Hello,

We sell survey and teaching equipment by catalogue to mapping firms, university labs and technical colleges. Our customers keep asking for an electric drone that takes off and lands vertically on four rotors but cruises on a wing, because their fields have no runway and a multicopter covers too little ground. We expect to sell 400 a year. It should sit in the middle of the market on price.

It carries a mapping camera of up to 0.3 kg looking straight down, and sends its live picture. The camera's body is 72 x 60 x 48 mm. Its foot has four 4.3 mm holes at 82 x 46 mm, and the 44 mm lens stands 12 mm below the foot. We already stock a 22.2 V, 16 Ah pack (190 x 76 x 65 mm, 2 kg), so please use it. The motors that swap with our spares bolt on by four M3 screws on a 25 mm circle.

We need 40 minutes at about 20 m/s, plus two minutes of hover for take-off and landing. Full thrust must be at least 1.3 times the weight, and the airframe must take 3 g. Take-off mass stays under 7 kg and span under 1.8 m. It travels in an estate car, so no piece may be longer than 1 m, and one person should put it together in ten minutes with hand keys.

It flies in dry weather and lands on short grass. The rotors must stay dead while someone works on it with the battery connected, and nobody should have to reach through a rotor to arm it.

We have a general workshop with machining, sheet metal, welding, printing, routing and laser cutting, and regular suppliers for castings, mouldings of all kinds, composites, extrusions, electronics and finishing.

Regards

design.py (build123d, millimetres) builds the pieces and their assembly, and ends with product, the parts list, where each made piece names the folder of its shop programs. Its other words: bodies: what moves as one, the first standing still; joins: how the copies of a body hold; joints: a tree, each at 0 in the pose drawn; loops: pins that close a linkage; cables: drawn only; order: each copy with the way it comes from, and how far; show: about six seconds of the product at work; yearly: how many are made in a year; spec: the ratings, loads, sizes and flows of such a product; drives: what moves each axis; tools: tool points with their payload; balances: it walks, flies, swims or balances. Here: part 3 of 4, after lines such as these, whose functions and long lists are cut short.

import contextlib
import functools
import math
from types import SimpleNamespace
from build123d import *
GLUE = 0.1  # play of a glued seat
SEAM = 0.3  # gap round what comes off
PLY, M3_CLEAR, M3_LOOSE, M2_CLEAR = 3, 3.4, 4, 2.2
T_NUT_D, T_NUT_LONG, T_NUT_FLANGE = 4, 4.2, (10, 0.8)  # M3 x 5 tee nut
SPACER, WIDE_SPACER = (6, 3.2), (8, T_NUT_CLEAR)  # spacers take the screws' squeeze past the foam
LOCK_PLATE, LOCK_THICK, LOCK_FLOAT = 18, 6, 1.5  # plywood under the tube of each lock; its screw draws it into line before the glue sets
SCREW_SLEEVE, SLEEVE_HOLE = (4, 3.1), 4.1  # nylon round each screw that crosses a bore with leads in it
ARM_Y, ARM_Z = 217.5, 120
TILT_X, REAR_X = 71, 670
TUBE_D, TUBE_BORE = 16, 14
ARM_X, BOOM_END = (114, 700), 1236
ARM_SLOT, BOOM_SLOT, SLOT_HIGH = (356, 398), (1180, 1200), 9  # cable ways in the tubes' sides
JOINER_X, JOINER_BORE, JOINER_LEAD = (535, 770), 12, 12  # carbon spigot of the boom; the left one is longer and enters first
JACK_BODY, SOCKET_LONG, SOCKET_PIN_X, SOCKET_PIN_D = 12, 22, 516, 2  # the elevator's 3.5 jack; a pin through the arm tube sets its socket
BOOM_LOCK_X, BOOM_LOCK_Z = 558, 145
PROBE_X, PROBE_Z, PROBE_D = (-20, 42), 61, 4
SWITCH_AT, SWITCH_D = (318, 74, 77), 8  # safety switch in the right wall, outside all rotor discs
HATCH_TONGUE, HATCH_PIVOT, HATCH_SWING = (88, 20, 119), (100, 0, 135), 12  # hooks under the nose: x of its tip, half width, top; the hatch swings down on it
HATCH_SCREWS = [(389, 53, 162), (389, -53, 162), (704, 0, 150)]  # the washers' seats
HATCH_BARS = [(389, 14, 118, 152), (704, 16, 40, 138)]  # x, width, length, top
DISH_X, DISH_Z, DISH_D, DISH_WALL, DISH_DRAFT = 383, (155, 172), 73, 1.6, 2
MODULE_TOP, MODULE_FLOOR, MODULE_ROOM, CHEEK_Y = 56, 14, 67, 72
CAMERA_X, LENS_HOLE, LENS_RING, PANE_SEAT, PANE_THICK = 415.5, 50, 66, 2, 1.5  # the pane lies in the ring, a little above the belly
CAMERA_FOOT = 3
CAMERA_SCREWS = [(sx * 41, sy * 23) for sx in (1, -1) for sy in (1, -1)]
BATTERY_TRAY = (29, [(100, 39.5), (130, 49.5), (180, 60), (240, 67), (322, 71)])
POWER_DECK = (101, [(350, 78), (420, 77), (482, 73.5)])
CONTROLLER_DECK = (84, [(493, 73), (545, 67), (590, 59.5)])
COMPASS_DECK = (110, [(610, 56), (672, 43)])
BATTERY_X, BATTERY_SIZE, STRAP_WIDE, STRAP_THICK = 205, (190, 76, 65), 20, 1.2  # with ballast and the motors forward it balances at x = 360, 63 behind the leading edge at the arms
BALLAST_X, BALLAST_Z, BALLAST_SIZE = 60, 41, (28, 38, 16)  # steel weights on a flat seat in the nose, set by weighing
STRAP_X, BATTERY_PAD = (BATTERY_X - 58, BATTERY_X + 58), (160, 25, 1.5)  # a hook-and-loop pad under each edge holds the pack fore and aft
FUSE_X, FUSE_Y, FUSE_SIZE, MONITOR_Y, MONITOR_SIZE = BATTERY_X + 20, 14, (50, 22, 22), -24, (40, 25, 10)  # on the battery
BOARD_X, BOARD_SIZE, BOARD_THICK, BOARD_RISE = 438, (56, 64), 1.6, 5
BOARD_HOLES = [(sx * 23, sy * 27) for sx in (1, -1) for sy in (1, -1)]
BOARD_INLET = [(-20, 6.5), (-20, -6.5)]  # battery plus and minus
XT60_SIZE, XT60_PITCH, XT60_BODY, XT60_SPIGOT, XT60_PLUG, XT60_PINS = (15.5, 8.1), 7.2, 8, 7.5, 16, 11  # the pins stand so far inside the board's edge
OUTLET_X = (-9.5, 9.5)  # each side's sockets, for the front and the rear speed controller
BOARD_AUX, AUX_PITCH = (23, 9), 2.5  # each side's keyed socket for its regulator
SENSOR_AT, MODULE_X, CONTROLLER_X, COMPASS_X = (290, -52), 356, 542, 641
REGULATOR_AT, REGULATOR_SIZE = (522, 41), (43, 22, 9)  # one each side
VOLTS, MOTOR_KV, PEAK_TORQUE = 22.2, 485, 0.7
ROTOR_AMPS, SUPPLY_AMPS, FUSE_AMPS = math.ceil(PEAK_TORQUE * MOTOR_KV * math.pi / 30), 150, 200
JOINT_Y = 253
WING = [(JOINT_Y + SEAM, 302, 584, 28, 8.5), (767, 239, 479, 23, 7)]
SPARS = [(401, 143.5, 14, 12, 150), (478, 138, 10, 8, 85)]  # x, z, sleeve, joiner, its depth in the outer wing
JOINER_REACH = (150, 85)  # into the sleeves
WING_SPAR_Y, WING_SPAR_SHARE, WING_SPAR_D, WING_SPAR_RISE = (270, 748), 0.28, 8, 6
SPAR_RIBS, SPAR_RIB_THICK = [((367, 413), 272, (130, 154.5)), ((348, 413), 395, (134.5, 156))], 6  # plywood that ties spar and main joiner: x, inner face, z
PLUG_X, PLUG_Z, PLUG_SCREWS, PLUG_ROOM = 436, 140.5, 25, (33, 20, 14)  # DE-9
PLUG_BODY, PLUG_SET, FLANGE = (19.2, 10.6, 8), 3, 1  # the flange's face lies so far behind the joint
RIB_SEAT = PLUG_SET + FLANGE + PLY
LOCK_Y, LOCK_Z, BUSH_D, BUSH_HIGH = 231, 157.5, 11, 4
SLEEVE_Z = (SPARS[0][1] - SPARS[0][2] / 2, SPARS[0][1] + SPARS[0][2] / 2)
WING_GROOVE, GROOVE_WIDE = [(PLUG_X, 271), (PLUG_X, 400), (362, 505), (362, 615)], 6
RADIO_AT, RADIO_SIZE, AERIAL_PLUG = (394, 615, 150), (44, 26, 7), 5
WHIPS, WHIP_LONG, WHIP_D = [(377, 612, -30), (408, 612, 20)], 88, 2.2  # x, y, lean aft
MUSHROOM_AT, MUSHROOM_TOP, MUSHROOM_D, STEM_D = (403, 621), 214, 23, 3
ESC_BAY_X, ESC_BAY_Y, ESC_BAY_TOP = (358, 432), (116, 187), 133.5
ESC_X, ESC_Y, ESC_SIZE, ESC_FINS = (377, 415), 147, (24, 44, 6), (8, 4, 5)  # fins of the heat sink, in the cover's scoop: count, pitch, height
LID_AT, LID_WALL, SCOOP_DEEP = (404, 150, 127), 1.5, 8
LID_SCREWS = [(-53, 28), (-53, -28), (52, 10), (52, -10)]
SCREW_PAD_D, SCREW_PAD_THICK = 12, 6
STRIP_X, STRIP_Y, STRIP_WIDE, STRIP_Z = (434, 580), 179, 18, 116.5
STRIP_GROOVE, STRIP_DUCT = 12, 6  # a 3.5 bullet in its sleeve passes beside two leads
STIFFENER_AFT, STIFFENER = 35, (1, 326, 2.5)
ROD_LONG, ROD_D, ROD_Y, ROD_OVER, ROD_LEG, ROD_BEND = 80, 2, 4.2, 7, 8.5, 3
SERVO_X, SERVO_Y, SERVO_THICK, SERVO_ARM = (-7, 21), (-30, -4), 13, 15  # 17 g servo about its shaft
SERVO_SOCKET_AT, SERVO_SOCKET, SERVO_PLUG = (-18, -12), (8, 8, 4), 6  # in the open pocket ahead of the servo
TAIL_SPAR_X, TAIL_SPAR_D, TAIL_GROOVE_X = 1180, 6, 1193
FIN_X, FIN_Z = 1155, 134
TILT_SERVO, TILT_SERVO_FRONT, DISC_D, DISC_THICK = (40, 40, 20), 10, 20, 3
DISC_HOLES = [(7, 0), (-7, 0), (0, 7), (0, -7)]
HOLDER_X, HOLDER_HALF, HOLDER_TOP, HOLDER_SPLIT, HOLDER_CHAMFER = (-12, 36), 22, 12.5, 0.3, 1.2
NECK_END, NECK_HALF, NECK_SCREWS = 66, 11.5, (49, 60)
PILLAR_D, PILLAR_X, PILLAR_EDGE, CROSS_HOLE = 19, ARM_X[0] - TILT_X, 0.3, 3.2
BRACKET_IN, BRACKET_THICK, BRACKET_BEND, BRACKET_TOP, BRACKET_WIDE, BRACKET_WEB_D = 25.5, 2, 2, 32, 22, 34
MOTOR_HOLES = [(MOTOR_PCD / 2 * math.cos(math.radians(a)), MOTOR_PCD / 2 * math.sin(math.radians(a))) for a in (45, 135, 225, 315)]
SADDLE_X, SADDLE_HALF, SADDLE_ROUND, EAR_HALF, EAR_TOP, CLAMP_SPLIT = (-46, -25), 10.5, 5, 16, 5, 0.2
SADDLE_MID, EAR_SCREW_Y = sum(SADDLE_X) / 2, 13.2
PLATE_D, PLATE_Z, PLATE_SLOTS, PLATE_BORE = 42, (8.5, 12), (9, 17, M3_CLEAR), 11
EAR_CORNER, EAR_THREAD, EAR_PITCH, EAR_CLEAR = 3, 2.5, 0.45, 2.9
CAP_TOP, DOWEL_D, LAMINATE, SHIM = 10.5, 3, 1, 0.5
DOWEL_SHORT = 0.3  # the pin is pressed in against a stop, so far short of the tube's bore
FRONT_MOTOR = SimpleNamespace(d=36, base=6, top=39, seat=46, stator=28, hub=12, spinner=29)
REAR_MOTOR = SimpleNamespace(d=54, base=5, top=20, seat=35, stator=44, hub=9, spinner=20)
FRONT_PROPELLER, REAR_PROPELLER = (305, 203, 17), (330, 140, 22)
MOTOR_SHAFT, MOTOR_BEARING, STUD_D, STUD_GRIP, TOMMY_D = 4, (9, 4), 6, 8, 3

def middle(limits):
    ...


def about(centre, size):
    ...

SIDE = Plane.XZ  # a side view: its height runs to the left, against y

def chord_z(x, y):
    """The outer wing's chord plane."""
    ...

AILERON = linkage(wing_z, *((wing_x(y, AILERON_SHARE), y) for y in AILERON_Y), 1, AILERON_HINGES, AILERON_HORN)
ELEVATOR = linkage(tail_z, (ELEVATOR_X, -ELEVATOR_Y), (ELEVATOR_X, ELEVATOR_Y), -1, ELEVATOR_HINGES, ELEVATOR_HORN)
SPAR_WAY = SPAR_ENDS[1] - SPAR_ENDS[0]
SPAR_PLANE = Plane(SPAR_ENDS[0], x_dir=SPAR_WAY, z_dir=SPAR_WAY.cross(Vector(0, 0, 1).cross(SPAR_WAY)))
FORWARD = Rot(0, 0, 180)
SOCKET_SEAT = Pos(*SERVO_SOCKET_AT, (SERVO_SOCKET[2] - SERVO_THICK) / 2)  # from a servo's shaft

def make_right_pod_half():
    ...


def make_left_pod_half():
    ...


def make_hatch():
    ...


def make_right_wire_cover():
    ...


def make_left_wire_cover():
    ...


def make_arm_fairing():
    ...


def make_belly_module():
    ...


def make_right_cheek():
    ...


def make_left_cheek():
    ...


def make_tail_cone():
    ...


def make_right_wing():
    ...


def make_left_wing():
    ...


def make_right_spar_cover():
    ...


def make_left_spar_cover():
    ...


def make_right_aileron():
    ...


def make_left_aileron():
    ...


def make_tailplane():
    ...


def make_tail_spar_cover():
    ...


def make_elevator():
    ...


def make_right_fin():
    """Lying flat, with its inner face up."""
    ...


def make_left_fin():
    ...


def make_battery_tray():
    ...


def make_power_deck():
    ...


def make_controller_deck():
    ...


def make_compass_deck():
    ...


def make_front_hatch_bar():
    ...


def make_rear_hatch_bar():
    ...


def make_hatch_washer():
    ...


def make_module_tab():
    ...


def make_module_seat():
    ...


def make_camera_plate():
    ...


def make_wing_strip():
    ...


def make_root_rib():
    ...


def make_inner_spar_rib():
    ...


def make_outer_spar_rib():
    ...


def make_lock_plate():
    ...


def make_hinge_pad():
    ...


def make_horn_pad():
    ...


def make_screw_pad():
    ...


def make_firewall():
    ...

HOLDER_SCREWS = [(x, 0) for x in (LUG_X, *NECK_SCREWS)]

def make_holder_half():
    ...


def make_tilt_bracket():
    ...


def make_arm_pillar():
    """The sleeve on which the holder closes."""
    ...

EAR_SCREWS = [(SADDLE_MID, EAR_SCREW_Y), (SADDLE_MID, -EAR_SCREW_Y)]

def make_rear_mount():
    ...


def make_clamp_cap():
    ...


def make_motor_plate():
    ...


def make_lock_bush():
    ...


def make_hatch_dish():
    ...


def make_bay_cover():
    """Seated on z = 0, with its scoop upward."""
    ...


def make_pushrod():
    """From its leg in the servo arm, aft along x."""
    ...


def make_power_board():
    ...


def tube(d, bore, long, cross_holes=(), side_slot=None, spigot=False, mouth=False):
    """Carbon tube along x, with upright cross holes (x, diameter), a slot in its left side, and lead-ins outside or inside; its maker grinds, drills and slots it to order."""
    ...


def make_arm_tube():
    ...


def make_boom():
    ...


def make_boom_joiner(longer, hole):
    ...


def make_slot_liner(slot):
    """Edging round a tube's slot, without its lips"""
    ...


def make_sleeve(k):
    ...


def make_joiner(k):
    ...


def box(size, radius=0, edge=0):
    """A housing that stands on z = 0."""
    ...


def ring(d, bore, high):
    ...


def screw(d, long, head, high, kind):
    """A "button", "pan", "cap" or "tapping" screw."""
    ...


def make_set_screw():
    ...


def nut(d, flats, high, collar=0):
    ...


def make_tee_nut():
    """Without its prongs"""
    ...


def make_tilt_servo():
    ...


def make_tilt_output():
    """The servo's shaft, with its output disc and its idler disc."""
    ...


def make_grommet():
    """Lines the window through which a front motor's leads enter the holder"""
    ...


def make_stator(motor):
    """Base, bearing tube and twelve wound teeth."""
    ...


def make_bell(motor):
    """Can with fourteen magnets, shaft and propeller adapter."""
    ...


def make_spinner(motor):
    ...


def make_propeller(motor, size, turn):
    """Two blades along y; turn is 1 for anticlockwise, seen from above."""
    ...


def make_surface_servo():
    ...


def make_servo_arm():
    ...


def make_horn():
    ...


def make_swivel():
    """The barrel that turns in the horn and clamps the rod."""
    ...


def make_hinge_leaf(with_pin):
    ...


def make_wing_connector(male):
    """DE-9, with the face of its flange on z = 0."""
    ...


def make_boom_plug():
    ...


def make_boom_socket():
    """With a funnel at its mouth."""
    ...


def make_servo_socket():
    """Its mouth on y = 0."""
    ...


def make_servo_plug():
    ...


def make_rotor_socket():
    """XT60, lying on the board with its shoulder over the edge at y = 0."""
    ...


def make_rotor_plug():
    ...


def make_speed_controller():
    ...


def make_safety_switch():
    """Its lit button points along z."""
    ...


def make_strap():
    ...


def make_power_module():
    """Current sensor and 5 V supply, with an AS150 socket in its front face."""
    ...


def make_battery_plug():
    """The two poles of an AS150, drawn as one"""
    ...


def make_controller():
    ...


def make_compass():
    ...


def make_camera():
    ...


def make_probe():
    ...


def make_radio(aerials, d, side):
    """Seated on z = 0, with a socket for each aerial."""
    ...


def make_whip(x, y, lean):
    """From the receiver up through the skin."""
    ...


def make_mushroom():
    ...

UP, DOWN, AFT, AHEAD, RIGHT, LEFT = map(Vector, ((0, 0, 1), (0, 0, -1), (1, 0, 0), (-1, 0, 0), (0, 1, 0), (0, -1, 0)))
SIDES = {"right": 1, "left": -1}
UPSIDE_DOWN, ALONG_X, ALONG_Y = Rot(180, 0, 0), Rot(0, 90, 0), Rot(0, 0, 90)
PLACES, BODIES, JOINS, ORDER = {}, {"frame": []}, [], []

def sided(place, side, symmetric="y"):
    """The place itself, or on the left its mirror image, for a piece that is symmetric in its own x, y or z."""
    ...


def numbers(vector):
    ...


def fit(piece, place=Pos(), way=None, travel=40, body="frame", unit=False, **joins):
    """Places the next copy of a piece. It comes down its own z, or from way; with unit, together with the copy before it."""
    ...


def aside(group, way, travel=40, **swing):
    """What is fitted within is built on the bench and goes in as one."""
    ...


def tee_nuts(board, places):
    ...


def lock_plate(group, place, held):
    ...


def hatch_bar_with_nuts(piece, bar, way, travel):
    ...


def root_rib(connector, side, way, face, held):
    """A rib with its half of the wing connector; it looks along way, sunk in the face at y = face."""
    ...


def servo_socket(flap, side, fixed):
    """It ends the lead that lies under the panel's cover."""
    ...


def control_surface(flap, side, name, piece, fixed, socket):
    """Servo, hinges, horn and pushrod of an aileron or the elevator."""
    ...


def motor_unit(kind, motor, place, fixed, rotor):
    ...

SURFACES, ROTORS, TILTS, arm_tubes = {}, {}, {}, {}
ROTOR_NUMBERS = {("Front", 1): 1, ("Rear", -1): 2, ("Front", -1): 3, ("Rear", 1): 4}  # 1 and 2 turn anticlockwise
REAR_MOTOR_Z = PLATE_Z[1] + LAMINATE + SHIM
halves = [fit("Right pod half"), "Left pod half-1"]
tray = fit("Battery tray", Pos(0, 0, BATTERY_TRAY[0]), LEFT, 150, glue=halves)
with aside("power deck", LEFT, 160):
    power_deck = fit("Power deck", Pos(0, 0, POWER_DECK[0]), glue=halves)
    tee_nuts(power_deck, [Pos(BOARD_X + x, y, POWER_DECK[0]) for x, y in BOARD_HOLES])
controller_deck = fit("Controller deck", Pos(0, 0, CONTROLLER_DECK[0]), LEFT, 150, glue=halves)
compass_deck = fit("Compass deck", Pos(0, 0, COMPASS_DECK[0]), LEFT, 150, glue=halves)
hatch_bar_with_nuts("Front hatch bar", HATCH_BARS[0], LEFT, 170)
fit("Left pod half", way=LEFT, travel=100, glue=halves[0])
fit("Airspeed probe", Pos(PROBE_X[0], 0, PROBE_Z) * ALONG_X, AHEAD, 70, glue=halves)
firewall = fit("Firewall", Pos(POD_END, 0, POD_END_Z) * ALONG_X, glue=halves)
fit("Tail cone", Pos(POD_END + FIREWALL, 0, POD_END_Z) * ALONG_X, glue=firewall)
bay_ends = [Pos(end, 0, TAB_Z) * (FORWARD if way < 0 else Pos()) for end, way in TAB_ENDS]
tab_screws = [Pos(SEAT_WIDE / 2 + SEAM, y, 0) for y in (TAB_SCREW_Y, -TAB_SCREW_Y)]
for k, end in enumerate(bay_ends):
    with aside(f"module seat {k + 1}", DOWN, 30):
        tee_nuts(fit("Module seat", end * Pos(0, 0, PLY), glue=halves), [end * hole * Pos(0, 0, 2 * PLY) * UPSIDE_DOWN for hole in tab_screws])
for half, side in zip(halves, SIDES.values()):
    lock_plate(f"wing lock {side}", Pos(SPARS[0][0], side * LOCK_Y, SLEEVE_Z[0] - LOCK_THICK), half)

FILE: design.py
for piece, (x, z, *_) in zip(("Main sleeve", "Rear sleeve"), SPARS):
    fit(piece, Pos(x, RIB_SEAT - JOINT_Y, z) * ALONG_Y, RIGHT, 520, glue=halves)
for half, (hand, side) in zip(halves, SIDES.items()):
    line = Pos(0, side * ARM_Y, ARM_Z)
    root_rib("Wing plug", side, 1, JOINT_Y, half)
    cover = fit(f"{hand.title()} wire cover", glue=half)
    fit("Wing lock spacer", Pos(SPARS[0][0], side * LOCK_Y, SLEEVE_Z[1]), glue=cover)
    fit("Boom lock spacer", line * Pos(BOOM_LOCK_X, 0, TUBE_D / 2), glue=half)
    fit("Lock bush", Pos(SPARS[0][0], side * LOCK_Y, LOCK_Z - BUSH_HIGH / 2), glue=cover)
    fit("Lock bush", Pos(BOOM_LOCK_X, side * ARM_Y, BOOM_LOCK_Z - BUSH_HIGH / 2), glue=half)
    arm = arm_tubes[side] = fit("Arm tube", sided(Pos(ARM_X[0], ARM_Y, ARM_Z), side, "z"), DOWN, 150, glue=half)
    fit("Arm slot liner", sided(Pos(ARM_SLOT[0], ARM_Y, ARM_Z), side, "z"), LEFT * side, 8, glue=arm)
    if side > 0:
        socket = fit("Boom socket", line * Pos(JOINER_X[0] - SEAM, 0, 0) * ALONG_X, travel=200)
        fit("Socket pin", line * Pos(SOCKET_PIN_X, 0, -TUBE_D / 2), DOWN, 25, press=socket, glue=arm)
    with aside(f"{hand} fairing", DOWN, 40):
        fairing = fit("Arm fairing", line, glue=[half, arm])
        lock_plate(f"boom lock {side}", line * Pos(BOOM_LOCK_X, 0, -TUBE_D / 2 - LOCK_THICK), fairing)
    fit(f"{hand.title()} cheek", way=RIGHT * side, travel=30, glue=half)

# Tilt joints
for hand, side in SIDES.items():
    axis, tilt = Pos(TILT_X, side * ARM_Y, ARM_Z), f"{hand} tilt"
    pillar = fit("Arm pillar", axis * Pos(NECK_END, 0, 0) * Rot(0, -90, 0), AHEAD, glue=arm_tubes[side])
    for x in NECK_SCREWS:
        fit("Arm screw sleeve", axis * Pos(x, 0, (1 - PILLAR_D) / 2), travel=25, glue=pillar)
    fit("Holder half", axis * UPSIDE_DOWN)
    TILTS[tilt] = [fit("Tilt servo", axis), fit("Tilt output", axis, body=tilt, unit=True)]
    upper_half = fit("Holder half", axis)
    fit("Grommet", axis, travel=10, glue=upper_half)
    for x, y in HOLDER_SCREWS:
        fit("Holder screw", axis * Pos(x, y, HOLDER_TOP))
    for x, y in HOLDER_SCREWS:
        fit("Holder nut", axis * UPSIDE_DOWN * Pos(x, y, HOLDER_TOP), travel=15)
    with aside(f"{hand} front motor", UP, 50):
        fit("Tilt bracket", axis, body=tilt)
        motor_unit("Front", FRONT_MOTOR, axis * Pos(0, 0, BRACKET_TOP), tilt, f"rotor {ROTOR_NUMBERS['Front', side]}")
        for x, y in MOTOR_HOLES:
            fit("Motor screw", axis * Pos(x, y, BRACKET_TOP - BRACKET_THICK) * UPSIDE_DOWN, travel=15, body=tilt)
    for turn in (90, -90):
        for x, y in DISC_HOLES:
            fit("Bracket screw", axis * Rot(turn, 0, 0) * Pos(x, y, BRACKET_IN + BRACKET_THICK), travel=15, body=tilt)

# Rear motors
for hand, side in SIDES.items():
    axis = Pos(REAR_X, side * ARM_Y, ARM_Z)
    with aside(f"{hand} rear motor", UP, 30):
        mount = fit("Rear mount", axis)
        fit("Locating pin", axis * Pos(SADDLE_MID, 0, TUBE_BORE / 2 + DOWEL_SHORT), travel=15, press=mount)
        fit("Motor plate", axis * Pos(0, 0, PLATE_Z[1]))
        for x, y in MOTOR_HOLES:
            fit("Motor shim", axis * Pos(x, y, PLATE_Z[1] + LAMINATE))
        motor_unit("Rear", REAR_MOTOR, axis * Pos(0, 0, REAR_MOTOR_Z), "frame", f"rotor {ROTOR_NUMBERS['Rear', side]}")
        for x, y in MOTOR_HOLES:
            fit("Rear motor screw", axis * Pos(x, y, PLATE_Z[0]) * UPSIDE_DOWN, travel=15)
    JOINS += [[mount, arm_tubes[side], "clamp"], [fit("Clamp cap", axis * UPSIDE_DOWN), arm_tubes[side], "clamp"]]
    for x, y in EAR_SCREWS:
        fit("Clamp screw", axis * UPSIDE_DOWN * Pos(x, y, EAR_TOP), travel=15)

for half, side in zip(halves, SIDES.values()):
    lid = Pos(LID_AT[0], side * LID_AT[1], LID_AT[2]) * UPSIDE_DOWN
    for x in ESC_X:
        fit("Speed controller", Pos(x, side * ESC_Y, ESC_BAY_TOP) * UPSIDE_DOWN, glue=half)
    fit("Wing strip", Pos(middle(STRIP_X), side * STRIP_Y, STRIP_Z - PLY), DOWN, glue=half)  # over the rear motor's leads
    for x, y in LID_SCREWS:
        fit("Screw pad", lid * Pos(x, y, -SCREW_PAD_THICK), glue=half)
    fit("Bay cover", lid)
    for x, y in LID_SCREWS:
        fit("Cover screw", lid * Pos(x, y, LID_WALL), travel=15)

# Electronics in the pod
POWER_Z, CONTROLLER_Z, COMPASS_Z, TRAY_Z = (deck[0] + PLY for deck in (POWER_DECK, CONTROLLER_DECK, COMPASS_DECK, BATTERY_TRAY))
BOARD_Z, DAMPER = POWER_Z + BOARD_RISE, 2
for x, y in BOARD_HOLES:
    fit("Board spacer", Pos(BOARD_X + x, y, POWER_Z), travel=80)
# The sockets and the power module's leads are soldered to the board on the bench; board and module slide in together under the main sleeve, here one after the other
under_the_sleeve = [[0, 0, 5], [-100, 0, 0], [0, 0, 80]]
outlets = [Pos(BOARD_X + x, side * BOARD_SIZE[1] / 2, BOARD_Z + BOARD_THICK) * (Pos() if side > 0 else FORWARD) for side in SIDES.values() for x in OUTLET_X]
with aside("power board", under_the_sleeve):
    board = fit("Power board", Pos(BOARD_X, 0, BOARD_Z))
    rotor_sockets = [fit("Rotor socket", outlet, travel=15, solder=board) for outlet in outlets]
power_module = fit("Power module", Pos(MODULE_X, 0, POWER_Z), under_the_sleeve, glue=power_deck)
for x, y in BOARD_HOLES:
    fit("Board screw", Pos(BOARD_X + x, y, BOARD_Z + BOARD_THICK), travel=60)
for outlet, socket in zip(outlets, rotor_sockets):
    fit("Rotor plug", outlet, [numbers(Plane(outlet).y_dir * (XT60_SPIGOT + 1)), [0, 0, 70]], press=socket)  # held by its sprung contacts
for side in SIDES.values():
    fit("Servo regulator", Pos(REGULATOR_AT[0], side * REGULATOR_AT[1], CONTROLLER_Z), [[0, 0, 5], [0, -20 * side, 0], [0, 0, 90]], glue=controller_deck)
dampers = [fit("Damping pad", Pos(CONTROLLER_X + x, y, CONTROLLER_Z), travel=100, glue=controller_deck) for x in (-32, 32) for y in (-17, 17)]
fit("Flight controller", Pos(CONTROLLER_X, 0, CONTROLLER_Z + DAMPER), travel=100, glue=dampers)
fit("Compass", Pos(COMPASS_X, 0, COMPASS_Z), travel=70, glue=compass_deck)
fit("Airspeed sensor", Pos(*SENSOR_AT, TRAY_Z), [[0, 0, 10], [0, 20, 0], [0, 0, 130]], glue=tray)
fit("Safety switch", Pos(*SWITCH_AT) * Rot(-90, 0, 0), [[0, -30, 0], [0, 0, 110]], glue=halves[0])
hatch_bar_with_nuts("Rear hatch bar", HATCH_BARS[1], UP, 40)

# The tail plugs into the arms. The holes of the locks are drilled in a jig, through both tubes together, before these are glued in
with aside("tail", AFT, 200):
    tailplane = fit("Tailplane")
    fit("Tail spar", Pos(TAIL_SPAR_X, TUBE_D / 2 - ARM_Y, ARM_Z) * ALONG_Y, DOWN, glue=tailplane)
    line = Pos(0, ARM_Y, ARM_Z)
    with aside("right boom", AHEAD, 110):  # with the elevator's lead in it
        boom = fit("Boom", line * Pos(ARM_X[1], 0, 0), glue=tailplane)
        fit("Boom slot liner", line * Pos(BOOM_SLOT[0], 0, 0), LEFT, 8, glue=boom)
        joiner = fit("Boom joiner", line * Pos(JOINER_X[0], 0, 0), AHEAD, 90, glue=boom)
        fit("Boom plug", line * Pos(JOINER_X[0], 0, 0) * ALONG_X, AHEAD, 20, glue=joiner)
        fit("Joiner screw sleeve", line * Pos(BOOM_LOCK_X, 0, (1 - TUBE_BORE) / 2), travel=20, glue=joiner)
    boom = fit("Boom", sided(line * Pos(ARM_X[1], 0, 0), -1, "z"), AHEAD, 110, glue=tailplane)
    fit("Long boom joiner", Pos(JOINER_X[0] - JOINER_LEAD, -ARM_Y, ARM_Z), AHEAD, 90, glue=boom)
    socket = servo_socket(ELEVATOR, 1, tailplane)
    fit("Tail spar cover", way=DOWN, glue=tailplane)
    control_surface(ELEVATOR, 1, "elevator", "Elevator", tailplane, socket)
    for hand, side in SIDES.items():
        fit(f"{hand.title()} fin", Pos(FIN_X, side * ARM_Y, FIN_Z) * SIDE.location, UP, glue=tailplane)
for side in SIDES.values():
    fit("Boom lock screw", Pos(BOOM_LOCK_X, side * ARM_Y, BOOM_LOCK_Z), travel=50)

# The outer wings slide into the sleeves
for hand, side in SIDES.items():
    with aside(f"{hand} wing", RIGHT * side, 170):
        wing, line = fit(f"{hand.title()} wing"), sided(SPAR_PLANE.location, side)
        with aside(f"{hand} spar", DOWN):
            spar = fit("Wing spar", line, glue=wing)
            ribs = [fit(piece, Pos(SPARS[0][0], side * (y + SPAR_RIB_THICK / 2) + SPAR_RIB_THICK / 2, SPARS[0][1]) * SIDE.location, -Plane(line).x_dir, 150, glue=[wing, spar])
                    for piece, (_, y, _) in zip(("Outer spar rib", "Inner spar rib"), reversed(SPAR_RIBS))]
        rib = root_rib("Wing socket", side, -1, WING[0][0], wing)
        for piece, (x, z, *_), reach, ties in zip(("Main joiner", "Rear joiner"), SPARS, JOINER_REACH, (ribs, [])):
            fit(piece, sided(Pos(x, JOINT_Y - reach, z) * ALONG_Y, side), LEFT * side, 170, glue=[wing, rib, *ties])
        socket = servo_socket(AILERON, side, wing)
        radio = fit("Receiver" if side > 0 else "Video transmitter", Pos(RADIO_AT[0], side * RADIO_AT[1], RADIO_AT[2]) * UPSIDE_DOWN, glue=wing)
        fit(f"{hand.title()} spar cover", way=DOWN, glue=wing)
        control_surface(AILERON, side, f"{hand} aileron", f"{hand.title()} aileron", wing, socket)
        for piece, (x, y, *_) in zip(("Front whip", "Rear whip"), WHIPS) if side > 0 else [("Video aerial", MUSHROOM_AT)]:
            fit(piece, Pos(x, side * y, RADIO_AT[2]), glue=wing, press=radio)  # a coaxial plug
    fit("Wing lock screw", Pos(SPARS[0][0], side * LOCK_Y, LOCK_Z))

# Camera, battery, hatch and propellers
with aside("belly module", DOWN, 90):
    module = fit("Belly module")
    fit("Lens pane", Pos(CAMERA_X, 0, PANE_SEAT - PANE_THICK), DOWN, 15, glue=module)
    holes = [Pos(CAMERA_X + x, y, MODULE_FLOOR) for x, y in CAMERA_SCREWS]
    with aside("camera plate", UP, 80):
        tee_nuts(fit("Camera plate", Pos(CAMERA_X, 0, MODULE_FLOOR), glue=module), holes)
    fit("Camera", Pos(CAMERA_X, 0, MODULE_FLOOR + PLY), travel=80)
    for hole in holes:
        fit("Camera screw", hole * Pos(0, 0, PLY + CAMERA_FOOT), travel=60)
    for end in bay_ends:
        fit("Module tab", end, DOWN, glue=module)
for end in bay_ends:
    for hole in tab_screws:
        fit("Module screw", end * hole * UPSIDE_DOWN, travel=15)
BATTERY_TOP = TRAY_Z + BATTERY_PAD[2] + BATTERY_SIZE[2]
fit("Ballast", Pos(BALLAST_X, 0, BALLAST_Z), [[0, 0, 1], [80, 0, 0], [0, 0, 130]], glue=halves)
for y in about(0, BATTERY_SIZE[1] - BATTERY_PAD[1] - 1):
    fit("Battery pad", Pos(BATTERY_X, y, TRAY_Z), [[0, 0, 10], [30, 0, 0], [0, 0, 130]], glue=tray)
with aside("battery", [[0, 0, 2], [44, 0, 0], [0, 0, 150]]):
    battery = fit("Battery", Pos(BATTERY_X, 0, TRAY_Z + BATTERY_PAD[2]))
    for piece, y in (("Main fuse", FUSE_Y), ("Cell monitor", MONITOR_Y)):
        fit(piece, Pos(FUSE_X, y, BATTERY_TOP), glue=battery)
for x in STRAP_X:  # threaded and glued under the tray beforehand, and only closed now
    fit("Battery strap", Pos(x, 0, TRAY_Z), "threaded", tie=battery, glue=tray)
fit("Battery plug", Pos(MODULE_X, 0, POWER_Z), [[-13, 0, 0], [0, 0, 70]], press=power_module)  # held by its sprung contacts
with aside("hatch", [[10, 0, 1], [0, 0, 80]], turn={"at": list(HATCH_PIVOT), "axis": numbers(LEFT), "angle": HATCH_SWING}):
    hatch = fit("Hatch")
    fit("Hatch dish", Pos(DISH_X, 0, DISH_Z[0]), glue=hatch)
    for piece, (x, _, _, top) in zip(("Front hatch spacer", "Rear hatch spacer"), HATCH_BARS):
        for y in (y for screw_x, y, _ in HATCH_SCREWS if screw_x == x):
            fit(piece, Pos(x, y, top), glue=hatch)
    for spot in HATCH_SCREWS:
        fit("Hatch washer", Pos(*spot), glue=hatch)
for x, y, seat in HATCH_SCREWS:
    fit("Hatch screw", Pos(x, y, seat + PLY))
for rotor, unit in ROTORS.items():
    seat = unit.place * Pos(0, 0, unit.motor.seat)
    fit(f"{unit.kind} propeller {'CCW' if rotor[-1] in '12' else 'CW'}", seat, body=rotor)
    fit(f"{unit.kind} spinner", seat * Pos(0, 0, unit.motor.hub), body=rotor)


# ---------------------------------------------------------------- wiring

BATTERY_WIRE, SUPPLY_WIRE, MOTOR_WIRE, SERVO_WIRE = 6.5, 3.5, 3, 1.3  # 8, 14, 16 and 22 AWG in silicone
LOOP_X, LOOP_Z = (106, 138), (143, 163)  # slack behind each front motor, enough for its whole tilt


def lead(d, colour, corners, side=1):
    """A cable along straight runs between corners, with bends of a little over three diameters."""
    points = [Vector(x, side * y, z) for x, y, z in corners]
    ways = [(b - a).normalized() for a, b in zip(points, points[1:])]
    through = [(points[0], ways[0])]
    for corner, before, after in zip(points[1:], ways, ways[1:]):
        setback = 3.3 * d * math.tan(math.radians(before.get_angle(after)) / 2)
        through += [(corner - before * setback, before), (corner + after * setback, after)]
    through.append((points[-1], ways[-1]))
    kept = []
    for (point, way), (following, _) in zip(through, through[1:]):
        run = (following - point).dot(way)
        steps = math.ceil(run / 120) if run > 1 else 0
        kept += [(point + (following - point) * (k / steps), way) for k in range(steps)]
    kept.append(through[-1])
    return {"d": d, "finish": f"{colour} rubber", "through": [["frame", numbers(point), numbers(way)] for point, way in kept]}


def servo_lead(corners, side=1):
    """Ground, plus and signal, side by side; they meet at both ends."""
    first, *between, last = map(Vector, corners)
    return [lead(SERVO_WIRE, colour, [first, *(corner + Vector(k, 0, k) * SERVO_WIRE for corner in between), last], side) for k, colour in enumerate(("brown", "red", "orange"), -1)]

def phases(corners, side):
    """A motor's three leads, side by side; each corner is a point and the way in which they are spread there."""
    return [lead(MOTOR_WIRE, "black", [Vector(point) + Vector(spread) * (k * MOTOR_WIRE) for point, spread in corners], side) for k in (-1, 0, 1)]


def wiring():
    bay_z, board_top, rail_x, rail_z = ESC_BAY_TOP - ESC_SIZE[2] / 2, BOARD_Z + BOARD_THICK, CONTROLLER_X - 35, CONTROLLER_Z + DAMPER + 16
    esc_in, esc_out = about(ESC_Y, ESC_SIZE[1])
    plug_z, rear_z = POWER_Z + 9, ARM_Z + REAR_MOTOR_Z + REAR_MOTOR.base / 2

    def to_rail(x, lane, z, port, start_z=bay_z):
        """From a tunnel's mouth along the cabin wall to the controller's servo rail."""
        return [(x, lane, start_z), (x + 22, lane, z), (rail_x - 14, lane, z), (rail_x, port, z), (rail_x, port, rail_z)]

    def by_socket(flap, y):
        return tuple((flap.servo * SOCKET_SEAT * Pos(0, y, 0)).position)

    def pigtail(flap, side):
        """From a servo to its plug."""
        outlet = (flap.servo * Pos(SERVO_X[0], SERVO_Y[0] + 4, SOCKET_SEAT.position.Z + 2)).position
        return servo_lead([outlet, Vector(by_socket(flap, SERVO_Y[0] + 4 - SERVO_SOCKET_AT[1])) + Plane(flap.servo).z_dir, by_socket(flap, -SERVO_PLUG)], side)

    cables = []
    for hand, side in SIDES.items():
        lane = ARM_Y + 3.9
        front = phases([((middle(LOOP_X), ARM_Y, LOOP_Z[1]), RIGHT), ((LOOP_X[1], ARM_Y, LOOP_Z[1]), RIGHT), ((LOOP_X[1], ARM_Y, LOOP_Z[0]), RIGHT), ((LOOP_X[0], ARM_Y + 1.5, LOOP_Z[0]), (0.7, 0.7, 0)),
                        ((LOOP_X[0], lane, ARM_Z), AFT + UP), ((ARM_SLOT[0] - 10, lane, ARM_Z), UP), ((ESC_X[0], lane, ARM_Z), AFT + UP / 2), ((ESC_X[0], 203, ARM_Z), AFT),
                        ((ESC_X[0], 185, bay_z), AFT), ((ESC_X[0], esc_out, bay_z), AFT)], side)
        for k, phase in enumerate(front, -1):
            phase["through"].insert(0, [f"{hand} tilt", [TILT_X + FRONT_MOTOR.d / 2, side * (ARM_Y + k * MOTOR_WIRE), ARM_Z + BRACKET_TOP + FRONT_MOTOR.base / 2], numbers(AFT)])
        cables += front + phases([((ESC_X[1], esc_out, bay_z), AFT), ((ESC_X[1], STRIP_Y, bay_z), AFT + LEFT), ((448, STRIP_Y, bay_z), LEFT), ((498, STRIP_Y, STRIP_Z + STRIP_DUCT / 2), LEFT),
                                  ((610, STRIP_Y, STRIP_Z + STRIP_DUCT / 2), LEFT), ((REAR_X - 36, ARM_Y - 27, rear_z), (0.5, -0.9, 0)), ((REAR_X - 21.6, ARM_Y - 16.2, rear_z), (0.6, -0.8, 0))], side)
        for k, x in enumerate(ESC_X):
            plug_y, pole_z = BOARD_SIZE[1] / 2 + XT60_PLUG, board_top + XT60_SIZE[1] / 2
            for pole, colour in zip((-1, 1), ("red", "black")[::side]):
                start, end, bend = x + 2 * pole - 1, BOARD_X + OUTLET_X[k] + pole * XT60_PITCH / 2, plug_y + 14 + 2 * pole
                cables.append(lead(SUPPLY_WIRE, colour, [(start, esc_in, bay_z), (start, bend, bay_z), (end, bend, pole_z), (end, plug_y, pole_z)], side))
            cables.append(lead(1.6, "white", [(x + 7, esc_in, bay_z), *to_rail(x + 7, 53 - 2 * k, 126 + 2 * k, 15 - 3 * k)], side))
        cables.extend(servo_lead([(TILT_X + TILT_SERVO[0] - TILT_SERVO_FRONT, ARM_Y - 4, ARM_Z), (ESC_BAY_X[0] + 4, ARM_Y - 4, ARM_Z), (ESC_BAY_X[0] + 4, 204, ARM_Z), (ESC_BAY_X[0] + 4, 189, bay_z),
                                  *to_rail(ESC_BAY_X[0] + 4, 48, 124, 18)], side))
        cables.append(lead(4, "black", [(PLUG_X, JOINT_Y - PLUG_SET - PLUG_BODY[2], PLUG_Z), (PLUG_X, 42, PLUG_Z), (466, 36, 126), (rail_x + 12, 20, 126), (rail_x + 12, 20, rail_z)], side))
        groove = [(PLUG_X, WING[0][0] + PLUG_SET + PLUG_BODY[2], PLUG_Z), *((x, y, chord_z(x, y) + 2) for x, y in [(PLUG_X, 282), *WING_GROOVE[1:3]])]
        groove_x = WING_GROOVE[-1][0]
        cables += servo_lead([*groove[:-1], by_socket(AILERON, 44), by_socket(AILERON, SERVO_SOCKET[1])], side) + pigtail(AILERON, side)
        radio_z = RADIO_AT[2] - RADIO_SIZE[2] / 2
        cables.append(lead(1.6, "black", [*groove, (groove_x - 1, RADIO_AT[1], radio_z), (RADIO_AT[0] - RADIO_SIZE[0] / 2, RADIO_AT[1], radio_z)], side))
        (inlet, outlet), low = about(REGULATOR_AT[0], REGULATOR_SIZE[0]), CONTROLLER_Z + REGULATOR_SIZE[2] / 2
        for pole, colour in ((1, "red"), (-1, "black")):
            aux, lane = Vector(BOARD_X + BOARD_AUX[0], BOARD_AUX[1] + pole * AUX_PITCH / 2, board_top), REGULATOR_AT[1] + 3 * pole
            cables.append(lead(1.6, colour, [aux, aux + UP * 13, (inlet - 10, lane, aux.Z + 6), (inlet - 10, lane, low), (inlet, lane, low)], side))
            for k in (0, 1):  # two plugs share the current
                lane, high, port = REGULATOR_AT[1] + 6 * k - 3 + pole, rail_z + 9 + 4 * k + pole, (rail_x + 4 + pole, 3 + 3 * k)
                cables.append(lead(1.6, colour, [(outlet, lane, low), (outlet + 7, lane, low), (outlet + 7, lane, high), (outlet + 7, port[1], high), (*port, high), (*port, rail_z)], side))

    def from_the_battery(d, colour, y, *onward):
        """Out of the pack's top, and aft along it."""
        return lead(d, colour, [(BATTERY_X - 44, y, BATTERY_TOP), (BATTERY_X - 20, y, onward[0][2]), *onward])

    def under_the_deck(y, port_x):
        """Through the camera bay and up to the controller."""
        return [(335, y, POWER_Z - 9), (487, y, POWER_Z - 9), (487, y, rail_z + 7), (port_x, y, rail_z + 7), (port_x, math.copysign(20, y), rail_z + 7), (port_x, math.copysign(20, y), rail_z)]

    (_, plus), (_, minus) = BOARD_INLET
    (fuse_in, fuse_out), (monitor_in, monitor_out), monitor_z = about(FUSE_X, FUSE_SIZE[0]), about(FUSE_X, MONITOR_SIZE[0]), BATTERY_TOP + MONITOR_SIZE[2] / 2
    cables += [
        from_the_battery(BATTERY_WIRE, "red", FUSE_Y, (fuse_in, FUSE_Y, plug_z)),
        lead(BATTERY_WIRE, "red", [(fuse_out, FUSE_Y, plug_z), (fuse_out + 15, FUSE_Y, plug_z), (MODULE_X - 33, plus, plug_z), (MODULE_X - 18, plus, plug_z)]),
        from_the_battery(BATTERY_WIRE, "black", minus, (MODULE_X - 18, minus, plug_z)),
        from_the_battery(3, "white", MONITOR_Y, (monitor_in, MONITOR_Y, monitor_z)),
        lead(1.6, "black", [(monitor_out, MONITOR_Y, monitor_z), (305, MONITOR_Y, monitor_z), *under_the_deck(-28, rail_x + 30)]),
        lead(1.6, "black", [Vector(SWITCH_AT) + LEFT * 6, (SWITCH_AT[0], 46, SWITCH_AT[2]), *under_the_deck(28, rail_x + 30)])]
    for (x, y), colour in zip(BOARD_INLET, ("red", "black")):
        cables.append(lead(BATTERY_WIRE, colour, [(MODULE_X + 32, y, POWER_Z + 14), (BOARD_X + x - 9, y, POWER_Z + 14), (BOARD_X + x, y, board_top)]))
    socket = by_socket(ELEVATOR, SERVO_SOCKET[1])
    cables += [
        *servo_lead([(JOINER_X[0] - SEAM - SOCKET_LONG, ARM_Y, ARM_Z), (ARM_SLOT[1] - 6, ARM_Y, ARM_Z), (ARM_SLOT[1] - 6, 204, ARM_Z), (ARM_SLOT[1] - 6, 189, bay_z), *to_rail(ARM_SLOT[1] - 6, 45, 123, 9)]),
        *servo_lead([socket, (TAIL_GROOVE_X, socket[1] + 8, socket[2]), (TAIL_GROOVE_X, ARM_Y, ARM_Z), (BOOM_LOCK_X + 40, ARM_Y, ARM_Z),
                     (BOOM_LOCK_X + 15, ARM_Y - 3.5, ARM_Z), (JOINER_X[0] + JACK_BODY, ARM_Y - 3.5, ARM_Z)]),
        *pigtail(ELEVATOR, 1),
        lead(2, "black", [(MODULE_X + 24, 0, POWER_Z + 18), (MODULE_X + 24, 0, POWER_Z + 26), (rail_x - 20, 0, POWER_Z + 26), (rail_x + 24, -20, POWER_Z + 22), (rail_x + 24, -20, rail_z)]),
        lead(2, "black", [(COMPASS_X - 24, 0, COMPASS_Z + 5), (CONTROLLER_X + 35, 0, COMPASS_Z + 5), (CONTROLLER_X + 35, 0, rail_z)]),
        lead(1.6, "black", [(SENSOR_AT[0] + 11, SENSOR_AT[1], TRAY_Z + 5), (SENSOR_AT[0] + 22, SENSOR_AT[1], TRAY_Z + 5), *under_the_deck(-31, rail_x + 55)]),
        lead(1.6, "black", [(CAMERA_X + 36, 0, 55), (487, 0, 55), (487, 0, 97), (CONTROLLER_X - 41, 0, 97)]),
        lead(1.6, "yellow", [(CAMERA_X + 36, 8, 55), (487, 8, 55), (487, 24, 122), (PLUG_X + 5, 24, PLUG_Z - 4), (PLUG_X + 5, 42, PLUG_Z), (PLUG_X + 5, JOINT_Y - PLUG_SET - PLUG_BODY[2], PLUG_Z)], -1),
        lead(3, "clear", [(PROBE_X[1], 0, PROBE_Z), (58, 0, PROBE_Z), (94, -42, PROBE_Z), (160, SENSOR_AT[1], PROBE_Z), (*SENSOR_AT, PROBE_Z), (*SENSOR_AT, TRAY_Z + 10)])]
    return cables


# ---------------------------------------------------------------- the aircraft

def copies(piece, shape):
    return [place * shape for place in PLACES[piece]]


if __name__ == "__main__":
    m3 = {long: screw(3, long, 5.7, 1.65, "button") for long in (8, 10, 12, 20, 30)}
    bearing = ring(MOTOR_BEARING[0], MOTOR_SHAFT, MOTOR_BEARING[1])
    assembly = Compound(children=[
        *copies("Right pod half", make_right_pod_half()),  # Right pod half
        *copies("Left pod half", make_left_pod_half()),  # Left pod half
        *copies("Hatch", make_hatch()),  # Hatch
        *copies("Right wire cover", make_right_wire_cover()),  # Right wire cover
        *copies("Left wire cover", make_left_wire_cover()),  # Left wire cover
        *copies("Arm fairing", make_arm_fairing()),  # Arm fairing
        *copies("Belly module", make_belly_module()),  # Belly module
        *copies("Right cheek", make_right_cheek()),  # Right cheek
        *copies("Left cheek", make_left_cheek()),  # Left cheek
        *copies("Tail cone", make_tail_cone()),  # Tail cone
        *copies("Right wing", make_right_wing()),  # Right wing
        *copies("Left wing", make_left_wing()),  # Left wing
        *copies("Right spar cover", make_right_spar_cover()),  # Right spar cover
        *copies("Left spar cover", make_left_spar_cover()),  # Left spar cover
        *copies("Right aileron", make_right_aileron()),  # Right aileron
        *copies("Left aileron", make_left_aileron()),  # Left aileron
        *copies("Tailplane", make_tailplane()),  # Tailplane
        *copies("Tail spar cover", make_tail_spar_cover()),  # Tail spar cover
        *copies("Elevator", make_elevator()),  # Elevator
        *copies("Right fin", make_right_fin()),  # Right fin
        *copies("Left fin", make_left_fin()),  # Left fin
        *copies("Battery tray", make_battery_tray()),  # Battery tray
        *copies("Power deck", make_power_deck()),  # Power deck
        *copies("Controller deck", make_controller_deck()),  # Controller deck
        *copies("Compass deck", make_compass_deck()),  # Compass deck
        *copies("Front hatch bar", make_front_hatch_bar()),  # Front hatch bar
        *copies("Rear hatch bar", make_rear_hatch_bar()),  # Rear hatch bar
        *copies("Hatch washer", make_hatch_washer()),  # Hatch washer
        *copies("Module tab", make_module_tab()),  # Module tab
        *copies("Module seat", make_module_seat()),  # Module seat
        *copies("Camera plate", make_camera_plate()),  # Camera plate
        *copies("Wing strip", make_wing_strip()),  # Wing strip
        *copies("Root rib", make_root_rib()),  # Root rib
        *copies("Inner spar rib", make_inner_spar_rib()),  # Inner spar rib
        *copies("Outer spar rib", make_outer_spar_rib()),  # Outer spar rib
        *copies("Lock plate", make_lock_plate()),  # Lock plate
        *copies("Hinge pad", make_hinge_pad()),  # Hinge pad
        *copies("Horn pad", make_horn_pad()),  # Horn pad
        *copies("Screw pad", make_screw_pad()),  # Screw pad
        *copies("Firewall", make_firewall()),  # Firewall
        *copies("Holder half", make_holder_half()),  # Holder half
        *copies("Tilt bracket", make_tilt_bracket()),  # Tilt bracket
        *copies("Arm pillar", make_arm_pillar()),  # Arm pillar
        *copies("Rear mount", make_rear_mount()),  # Rear mount
        *copies("Clamp cap", make_clamp_cap()),  # Clamp cap
        *copies("Motor plate", make_motor_plate()),  # Motor plate
        *copies("Lock bush", make_lock_bush()),  # Lock bush
        *copies("Hatch dish", make_hatch_dish()),  # Hatch dish
        *copies("Bay cover", make_bay_cover()),  # Bay cover
        *copies("Pushrod", make_pushrod()),  # Pushrod
        *copies("Power board", make_power_board()),  # Power board
        *copies("Arm tube", make_arm_tube()),  # Arm tube
        *copies("Boom", make_boom()),  # Boom
        *copies("Boom joiner", make_boom_joiner(0, SLEEVE_HOLE)),  # Boom joiner
        *copies("Long boom joiner", make_boom_joiner(JOINER_LEAD, CROSS_HOLE)),  # Long boom joiner
        *copies("Arm slot liner", make_slot_liner(ARM_SLOT)),  # Arm slot liner
        *copies("Boom slot liner", make_slot_liner(BOOM_SLOT)),  # Boom slot liner
        *copies("Arm screw sleeve", ring(*SCREW_SLEEVE, PILLAR_D - 1)),  # Arm screw sleeve
        *copies("Joiner screw sleeve", ring(*SCREW_SLEEVE, TUBE_BORE - 1)),  # Joiner screw sleeve
        *copies("Tilt servo", make_tilt_servo()),  # Tilt servo
        *copies("Tilt output", make_tilt_output()),  # Tilt output
        *copies("Grommet", make_grommet()),  # Grommet
        *copies("Surface servo", make_surface_servo()),  # Surface servo
        *copies("Servo arm", make_servo_arm()),  # Servo arm
        *copies("Horn", make_horn()),  # Horn
        *copies("Swivel", make_swivel()),  # Swivel
        *copies("Tee nut", make_tee_nut()),  # Tee nut
        *copies("Boom plug", make_boom_plug()),  # Boom plug
        *copies("Boom socket", make_boom_socket()),  # Boom socket
        *copies("Socket pin", ring(SOCKET_PIN_D, 0, TUBE_D)),  # Socket pin
        *copies("Servo socket", make_servo_socket()),  # Servo socket
        *copies("Servo plug", make_servo_plug()),  # Servo plug
        *copies("Rotor socket", make_rotor_socket()),  # Rotor socket
        *copies("Rotor plug", make_rotor_plug()),  # Rotor plug
        *copies("Safety switch", make_safety_switch()),  # Safety switch
        *copies("Power module", make_power_module()),  # Power module
        *copies("Battery plug", make_battery_plug()),  # Battery plug
        *copies("Compass", make_compass()),  # Compass
        *copies("Lens pane", ring(LENS_RING - GLUE, 0, PANE_THICK)),  # Lens pane
        *copies("Camera", make_camera()),  # Camera
        *copies("Main sleeve", make_sleeve(0)),  # Main sleeve
        *copies("Rear sleeve", make_sleeve(1)),  # Rear sleeve
        *copies("Main joiner", make_joiner(0)),  # Main joiner
        *copies("Rear joiner", make_joiner(1)),  # Rear joiner
        *copies("Wing spar", tube(WING_SPAR_D, WING_SPAR_D - 2, SPAR_WAY.length)),  # Wing spar
        *copies("Tail spar", tube(TAIL_SPAR_D, TAIL_SPAR_D - 2, 2 * ARM_Y - TUBE_D)),  # Tail spar
        *copies("Aileron stiffener", box(STIFFENER)),  # Aileron stiffener
        *copies("Front stator", make_stator(FRONT_MOTOR)),  # Front stator
        *copies("Front motor bearing", bearing),  # Front motor bearing
        *copies("Front bell", make_bell(FRONT_MOTOR)),  # Front bell
        *copies("Front spinner", make_spinner(FRONT_MOTOR)),  # Front spinner
        *copies("Front propeller CCW", make_propeller(FRONT_MOTOR, FRONT_PROPELLER, 1)),  # Front propeller CCW
        *copies("Front propeller CW", make_propeller(FRONT_MOTOR, FRONT_PROPELLER, -1)),  # Front propeller CW
        *copies("Rear stator", make_stator(REAR_MOTOR)),  # Rear stator
        *copies("Rear motor bearing", bearing),  # Rear motor bearing
        *copies("Rear bell", make_bell(REAR_MOTOR)),  # Rear bell
        *copies("Rear spinner", make_spinner(REAR_MOTOR)),  # Rear spinner
        *copies("Rear propeller CCW", make_propeller(REAR_MOTOR, REAR_PROPELLER, 1)),  # Rear propeller CCW
        *copies("Rear propeller CW", make_propeller(REAR_MOTOR, REAR_PROPELLER, -1)),  # Rear propeller CW
        *copies("Rod keeper", ring(6.5, ROD_D - 0.04, 0.8)),  # Rod keeper
        *copies("Hinge leaf with pin", make_hinge_leaf(True)),  # Hinge leaf with pin
        *copies("Hinge leaf", make_hinge_leaf(False)),  # Hinge leaf
        *copies("Battery", box(BATTERY_SIZE, 4, 2)),  # Battery
        *copies("Main fuse", box(FUSE_SIZE, 3, 2)),  # Main fuse
        *copies("Cell monitor", box(MONITOR_SIZE, 2, 1)),  # Cell monitor
        *copies("Battery strap", make_strap()),  # Battery strap
        *copies("Battery pad", box(BATTERY_PAD, 4)),  # Battery pad
        *copies("Ballast", box(BALLAST_SIZE)),  # Ballast
        *copies("Speed controller", make_speed_controller()),  # Speed controller
        *copies("Servo regulator", box(REGULATOR_SIZE, 2, 1)),  # Servo regulator
        *copies("Flight controller", make_controller()),  # Flight controller
        *copies("Damping pad", box((12, 12, DAMPER))),  # Damping pad
        *copies("Airspeed sensor", box((22, 18, 10), 1, 1)),  # Airspeed sensor
        *copies("Airspeed probe", make_probe()),  # Airspeed probe
        *copies("Receiver", make_radio(WHIPS, WHIP_D, 1)),  # Receiver
        *copies("Video transmitter", make_radio([MUSHROOM_AT], STEM_D, -1)),  # Video transmitter
        *copies("Front whip", make_whip(*WHIPS[0])),  # Front whip
        *copies("Rear whip", make_whip(*WHIPS[1])),  # Rear whip
        *copies("Video aerial", make_mushroom()),  # Video aerial
        *copies("Wing plug", make_wing_connector(True)),  # Wing plug
        *copies("Wing socket", make_wing_connector(False)),  # Wing socket
        *copies("Board spacer", ring(*WIDE_SPACER, BOARD_RISE)),  # Board spacer
        *copies("Wing lock spacer", ring(*SPACER, LOCK_Z - BUSH_HIGH / 2 - SLEEVE_Z[1])),  # Wing lock spacer
        *copies("Boom lock spacer", ring(*SPACER, BOOM_LOCK_Z - BUSH_HIGH / 2 - ARM_Z - TUBE_D / 2)),  # Boom lock spacer
        *copies("Front hatch spacer", ring(*WIDE_SPACER, HATCH_SCREWS[0][2] - HATCH_BARS[0][3])),  # Front hatch spacer
        *copies("Rear hatch spacer", ring(*WIDE_SPACER, HATCH_SCREWS[-1][2] - HATCH_BARS[1][3])),  # Rear hatch spacer
        *copies("Holder screw", m3[30]),  # Holder screw
        *copies("Holder nut", nut(3, 5.5, 2.4, 1.6)),  # Holder nut
        *copies("Motor screw", m3[8]),  # Motor screw
        *copies("Bracket screw", screw(2.5, 5, 4.7, 1.4, "button")),  # Bracket screw
        *copies("Rear motor screw", m3[10]),  # Rear motor screw
        *copies("Motor shim", ring(7, 3.2, SHIM)),  # Motor shim
        *copies("Clamp screw", screw(2.5, 10, 4.5, 2.5, "cap")),  # Clamp screw
        *copies("Locating pin", ring(DOWEL_D, 0, 5)),  # Locating pin
        *copies("Connector nut", nut(3, 5.5, 2.4)),  # Connector nut
        *copies("Horn nut", nut(2, 4, 1.6)),  # Horn nut
        *copies("Wing lock screw", m3[30]),  # Wing lock screw
        *copies("Boom lock screw", screw(3, 40, 5.5, 3, "cap")),  # Boom lock screw
        *copies("Hatch screw", m3[20]),  # Hatch screw
        *copies("Module screw", m3[8]),  # Module screw
        *copies("Camera screw", m3[8]),  # Camera screw
        *copies("Board screw", m3[12]),  # Board screw
        *copies("Cover screw", screw(2.2, 6.5, 4.2, 1.83, "tapping")),  # Cover screw
        *copies("Horn screw", screw(2, 6, 4, 1.6, "pan")),  # Horn screw
        *copies("Connector screw", m3[8]),  # Connector screw
        *copies("Hinge screw", screw(1.7, 6.5, 3.2, 1.41, "tapping")),  # Hinge screw
        *copies("Rod clamp screw", make_set_screw()),  # Rod clamp screw
    ])

FOAM, CARBON = "#efede6 plastic", "#3b3e40 plastic"


def made(material, finish, *pieces):
    return {piece: {"folder": piece.lower().replace(" ", "_"), "material": material, "finish": finish} for piece in pieces}


def bought(name, material, finish, grams, **more):
    return {"bought": name, "material": material, "finish": finish, "grams": grams, **more}


def thread(d, pitch, start, end, male=False):
    return {"male": male, "d": d, "pitch": pitch, "from": list(start), "to": list(end)}


def motor_pieces(kind, name, motor, grams):
    return {
        f"{kind} stator": bought(name, "aluminium 6061-T6", "#26292a paint", grams[0], threads=[thread(3, 0.5, (x, y, 0), (x, y, motor.base)) for x, y in MOTOR_HOLES]),
        f"{kind} motor bearing": bought(name, "bearing steel 100Cr6", "steel", 1),
        f"{kind} bell": bought(name, "aluminium 6061-T6", "#26292a paint", grams[1], threads=[thread(STUD_D, 1, (0, 0, motor.seat + motor.hub + STUD_GRIP), (0, 0, motor.seat + 2), True)]),
        f"{kind} spinner": bought(f"spinner lock nut M6 with nylon insert, 20 x {motor.spinner}", "aluminium 6061-T6", "#26292a paint", round(motor.spinner * 0.4), threads=[thread(STUD_D, 1, (0, 0, 0), (0, 0, STUD_GRIP + 3))])}


def carbon(name, grams):
    return bought(name, "carbon fibre", CARBON, grams)


TILT_SERVO_NAME = "double-shaft servo 40 x 40 x 20, steel gears, 25 kg cm at 6 V"
SURFACE_SERVO_NAME = "servo 17 g, metal gears, 3 kg cm at 6 V"
ROTOR_SPEED = MOTOR_KV * VOLTS * 6  # degrees a second, unloaded on six cells; the four give about 95 N at full throttle, and 1.5 times the weight after what the wing takes back
SWING = {"right aileron": 30, "left aileron": 30, "elevator": 23}  # of the servo: 14 and 11.5 mm at the trailing edge
SPIN = {rotor: 1 if rotor[-1] in "12" else -1 for rotor in ROTORS}


def flying(turns, seconds, tilt=0, roll=0, pitch=0, yaw=0):
    return {"move": {**{rotor: 360 * turns * way for rotor, way in SPIN.items()}, "right tilt": tilt + yaw, "left tilt": tilt - yaw,
                     "right aileron servo": roll, "left aileron servo": roll, "elevator servo": pitch}, "seconds": seconds, "steady": True}


product = {
    "name": "Twin-boom tilt-rotor VTOL drone",
    "yearly": 400,
    "pieces": {
        **made("foam", FOAM, "Right pod half", "Left pod half", "Hatch", "Right wire cover", "Left wire cover", "Arm fairing", "Belly module", "Right cheek", "Left cheek", "Tail cone",
               "Right wing", "Left wing", "Right spar cover", "Left spar cover", "Right aileron", "Left aileron", "Tailplane", "Tail spar cover", "Elevator", "Right fin", "Left fin"),
        **made("plywood", "plywood", "Battery tray", "Power deck", "Controller deck", "Compass deck", "Front hatch bar", "Rear hatch bar", "Hatch washer", "Module tab", "Module seat",
               "Camera plate", "Wing strip", "Root rib", "Inner spar rib", "Outer spar rib", "Lock plate", "Hinge pad", "Horn pad", "Screw pad"),
        **made("plywood", "#9c9424 paint", "Firewall"),
        **made("aluminium 6061-T6", "#6fb6cc anodised", "Holder half"),
        **made("aluminium 5052-H32", "#1f7cc8 anodised", "Tilt bracket"),
        **made("aluminium 6061-T6", "#d02014 anodised", "Arm pillar", "Clamp cap"),
        "Rear mount": {**made("aluminium 6061-T6", "#d02014 anodised", "Rear mount")["Rear mount"], "threads": [thread(EAR_THREAD, EAR_PITCH, (x, y, CLAMP_SPLIT), (x, y, EAR_TOP)) for x, y in EAR_SCREWS]},
        **made("phenolic laminate", "black plastic", "Motor plate"),
        **made("ABS", "white plastic", "Lock bush", "Bay cover"),
        **made("ABS", "#7d6a42 plastic", "Hatch dish"),
        **made("stainless steel 304", "stainless steel", "Pushrod"),
        **made("FR4", "green plastic", "Power board"),
        # The sleeves are bored, and the boom joiner is ground, to a slide fit of 0.1; the names give the stock sizes
        "Arm tube": carbon("carbon tube 16 x 14, woven 3K, 586 long", 42),
        "Boom": carbon("carbon tube 16 x 14, woven 3K, 536 long", 39),
        "Boom joiner": carbon("carbon tube 14 x 12, 235 long", 14),
        "Long boom joiner": carbon("carbon tube 14 x 12, 247 long", 15),
        **{f"{tube} slot liner": bought(f"rubber edging for a wall of 1, {long} long", "rubber", "black rubber", grams) for tube, long, grams in (("Arm", 97, 0.2), ("Boom", 53, 0.1))},
        "Main sleeve": carbon("carbon tube 14 x 12, 492 long", 30),
        "Rear sleeve": carbon("carbon tube 10 x 8, 492 long", 21),
        "Main joiner": carbon("carbon tube 12 x 10, 300 long", 16),
        "Rear joiner": carbon("carbon tube 8 x 6, 170 long", 6),
        "Wing spar": carbon(f"carbon tube 8 x 6, {SPAR_WAY.length:.0f} long", 17),
        "Tail spar": carbon("carbon tube 6 x 4, 419 long", 10),
        "Aileron stiffener": carbon("carbon strip 2.5 x 1, 326 long", 1.3),
        **motor_pieces("Front", f"brushless outrunner motor 3515, {MOTOR_KV} rpm/V, {VOLTS} V, {ROTOR_AMPS} A", FRONT_MOTOR, (98, 62)),
        **motor_pieces("Rear", f"brushless outrunner motor 4112, {MOTOR_KV} rpm/V, {VOLTS} V, {ROTOR_AMPS} A", REAR_MOTOR, (95, 60)),
        **{f"Front propeller {hand}": bought(f"propeller 12 x 8 in, {hand}", "PA6-GF30", "#2c3233 plastic", 16) for hand in ("CCW", "CW")},
        **{f"Rear propeller {hand}": bought(f"propeller 13 x 5.5 in, {hand}", "PA6-GF30", "#2c3233 plastic", 17) for hand in ("CCW", "CW")},
        "Tilt servo": bought(TILT_SERVO_NAME, "aluminium 6061-T6", "#5fa6bd paint", 56),
        "Tilt output": bought(TILT_SERVO_NAME, "aluminium 6061-T6", "aluminium", 8,
                              threads=[thread(2.5, 0.45, (x, side * BRACKET_IN, z), (x, side * (BRACKET_IN - DISC_THICK), z)) for x, z in DISC_HOLES for side in (1, -1)]),
        "Grommet": bought("rectangular grommet 12 x 14 for a wall of 2.5", "rubber", "black rubber", 0.2),
        "Surface servo": bought(SURFACE_SERVO_NAME, "ABS", "#b9b9b4 plastic", 16),
        "Servo arm": bought(SURFACE_SERVO_NAME, "PA6", "white plastic", 1),
        "Horn": bought("control horn with swivel clamp", "PA6", "white plastic", 0.6),
        "Swivel": bought("control horn with swivel clamp", "brass C360", "steel", 1.1, threads=[thread(3, 0.5, (0, ROD_Y + 4, 0), (0, ROD_Y, 0))]),
        "Rod keeper": bought("push-on clip for 2 mm wire", "spring steel", "blackened steel", 0.1),
        "Hinge leaf with pin": bought("metal hinge 25 x 20", "steel DC01", "blackened steel", 1.1),
        "Hinge leaf": bought("metal hinge 25 x 20", "steel DC01", "blackened steel", 0.9),
        "Battery": bought("lithium polymer battery 6S 22.2 V 16 Ah, 15 C, with balance lead", "lithium polymer", "#30343c plastic", 1990),
        "Main fuse": bought(f"MIDI fuse {FUSE_AMPS} A 32 V in its covered holder", "PA6", "black plastic", 26),
        "Cell monitor": bought("cell protection monitor 6S 22.2 V with thermistor and alarm", "FR4", "black plastic", 11),
        "Battery strap": bought("hook-and-loop strap 20 x 350", "fabric", "black fabric", 6, flexible=True),
        "Battery pad": bought("self-adhesive hook-and-loop pad 160 x 25, one half on the pack", "fabric", "black fabric", 2.6),
        "Ballast": bought("self-adhesive steel balance weights of 5 g, 26 in a block", "steel DC01", "zinc steel", 130),
        "Battery plug": bought(f"AS150 anti-spark plug {SUPPLY_AMPS} A", "PA6", "red plastic", 14),
        "Power module": bought("power module with AS150 socket, current sensor 200 A and 5.3 V 3 A supply", "FR4", "black plastic", 34),
        "Rotor socket": bought("XT60PW board socket 60 A", "PA6", "yellow plastic", 3.5),
        "Rotor plug": bought("XT60 plug 60 A", "PA6", "yellow plastic", 3.3),
        "Servo socket": bought("three-pole latching wire socket, pitch 2, 2 A", "PA6", "white plastic", 0.3),
        "Servo plug": bought("three-pole latching wire plug, pitch 2, 2 A", "PA6", "white plastic", 0.2),
        "Safety switch": bought("lit push button, safety switch of the flight controller, 3.3 V", "ABS", "red plastic", 2),
        "Speed controller": bought("brushless speed controller 40 A, 6S, with finned heat sink", "FR4", "black plastic", 26),
        "Servo regulator": bought("switching regulator 6 V 6 A", "FR4", "blue plastic", 21),
        "Flight controller": bought("flight controller with gyros, accelerometers, barometer and two separate servo rails, 5 V", "ABS", "#25272b plastic", 38),
        "Damping pad": bought("self-adhesive damping pad 12 x 12 x 2", "foam", "grey rubber", 0.2),
        "Compass": bought("satellite receiver with compass, 5 V", "ABS", "black plastic", 32),
        "Airspeed sensor": bought("differential pressure sensor 5 V", "FR4", "black plastic", 4),
        "Airspeed probe": bought("pitot tube 4 x 62", "brass C360", "brass", 5),
        "Receiver": bought("radio receiver 2.4 GHz, 5 V", "ABS", "black plastic", 13),
        "Front whip": bought("whip aerial 2.4 GHz, bent 30 degrees", "PVC", "#35d040 plastic", 1),
        "Rear whip": bought("whip aerial 2.4 GHz, bent 20 degrees", "PVC", "#35d040 plastic", 1),
        "Video transmitter": bought("video transmitter 5.8 GHz, 6 V", "FR4", "black plastic", 12),
        "Video aerial": bought("mushroom aerial 5.8 GHz", "ABS", "#d42a14 plastic", 6),
        "Camera": bought("mapping camera 24 MP with 25 mm lens, mounting foot and live video output, 5 V", "ABS", "black plastic", 195),
        "Lens pane": bought("clear cast acrylic disc 66 x 1.5", "PMMA", "clear plastic", 6),
        "Wing plug": bought("D-shell plug DE-9", "steel DC01", "zinc steel", 6),
        "Wing socket": bought("D-shell socket DE-9", "steel DC01", "zinc steel", 6),
        "Boom plug": bought("three-pole jack plug 3.5", "PA6", "black plastic", 2),
        "Boom socket": bought("three-pole jack socket 3.5", "PA6", "black plastic", 3),

        **{piece: bought(f"nylon spacer {size}", "PA6", "white plastic", grams) for piece, size, grams in (
            ("Board spacer", "8 x 4.3 x 5", 0.2), ("Wing lock spacer", "6 x 3.2 x 5", 0.1), ("Boom lock spacer", "6 x 3.2 x 15", 0.3),
            ("Front hatch spacer", "8 x 4.3 x 10", 0.4), ("Rear hatch spacer", "8 x 4.3 x 12", 0.5), ("Arm screw sleeve", "4 x 3.1 x 18", 0.1), ("Joiner screw sleeve", "4 x 3.1 x 13", 0.1))},
        "Tee nut": bought("pronged tee nut M3 x 5, flange 10", "steel DC01", "zinc steel", 0.7, threads=[thread(3, 0.5, (0, 0, -T_NUT_FLANGE[1]), (0, 0, T_NUT_LONG))]),
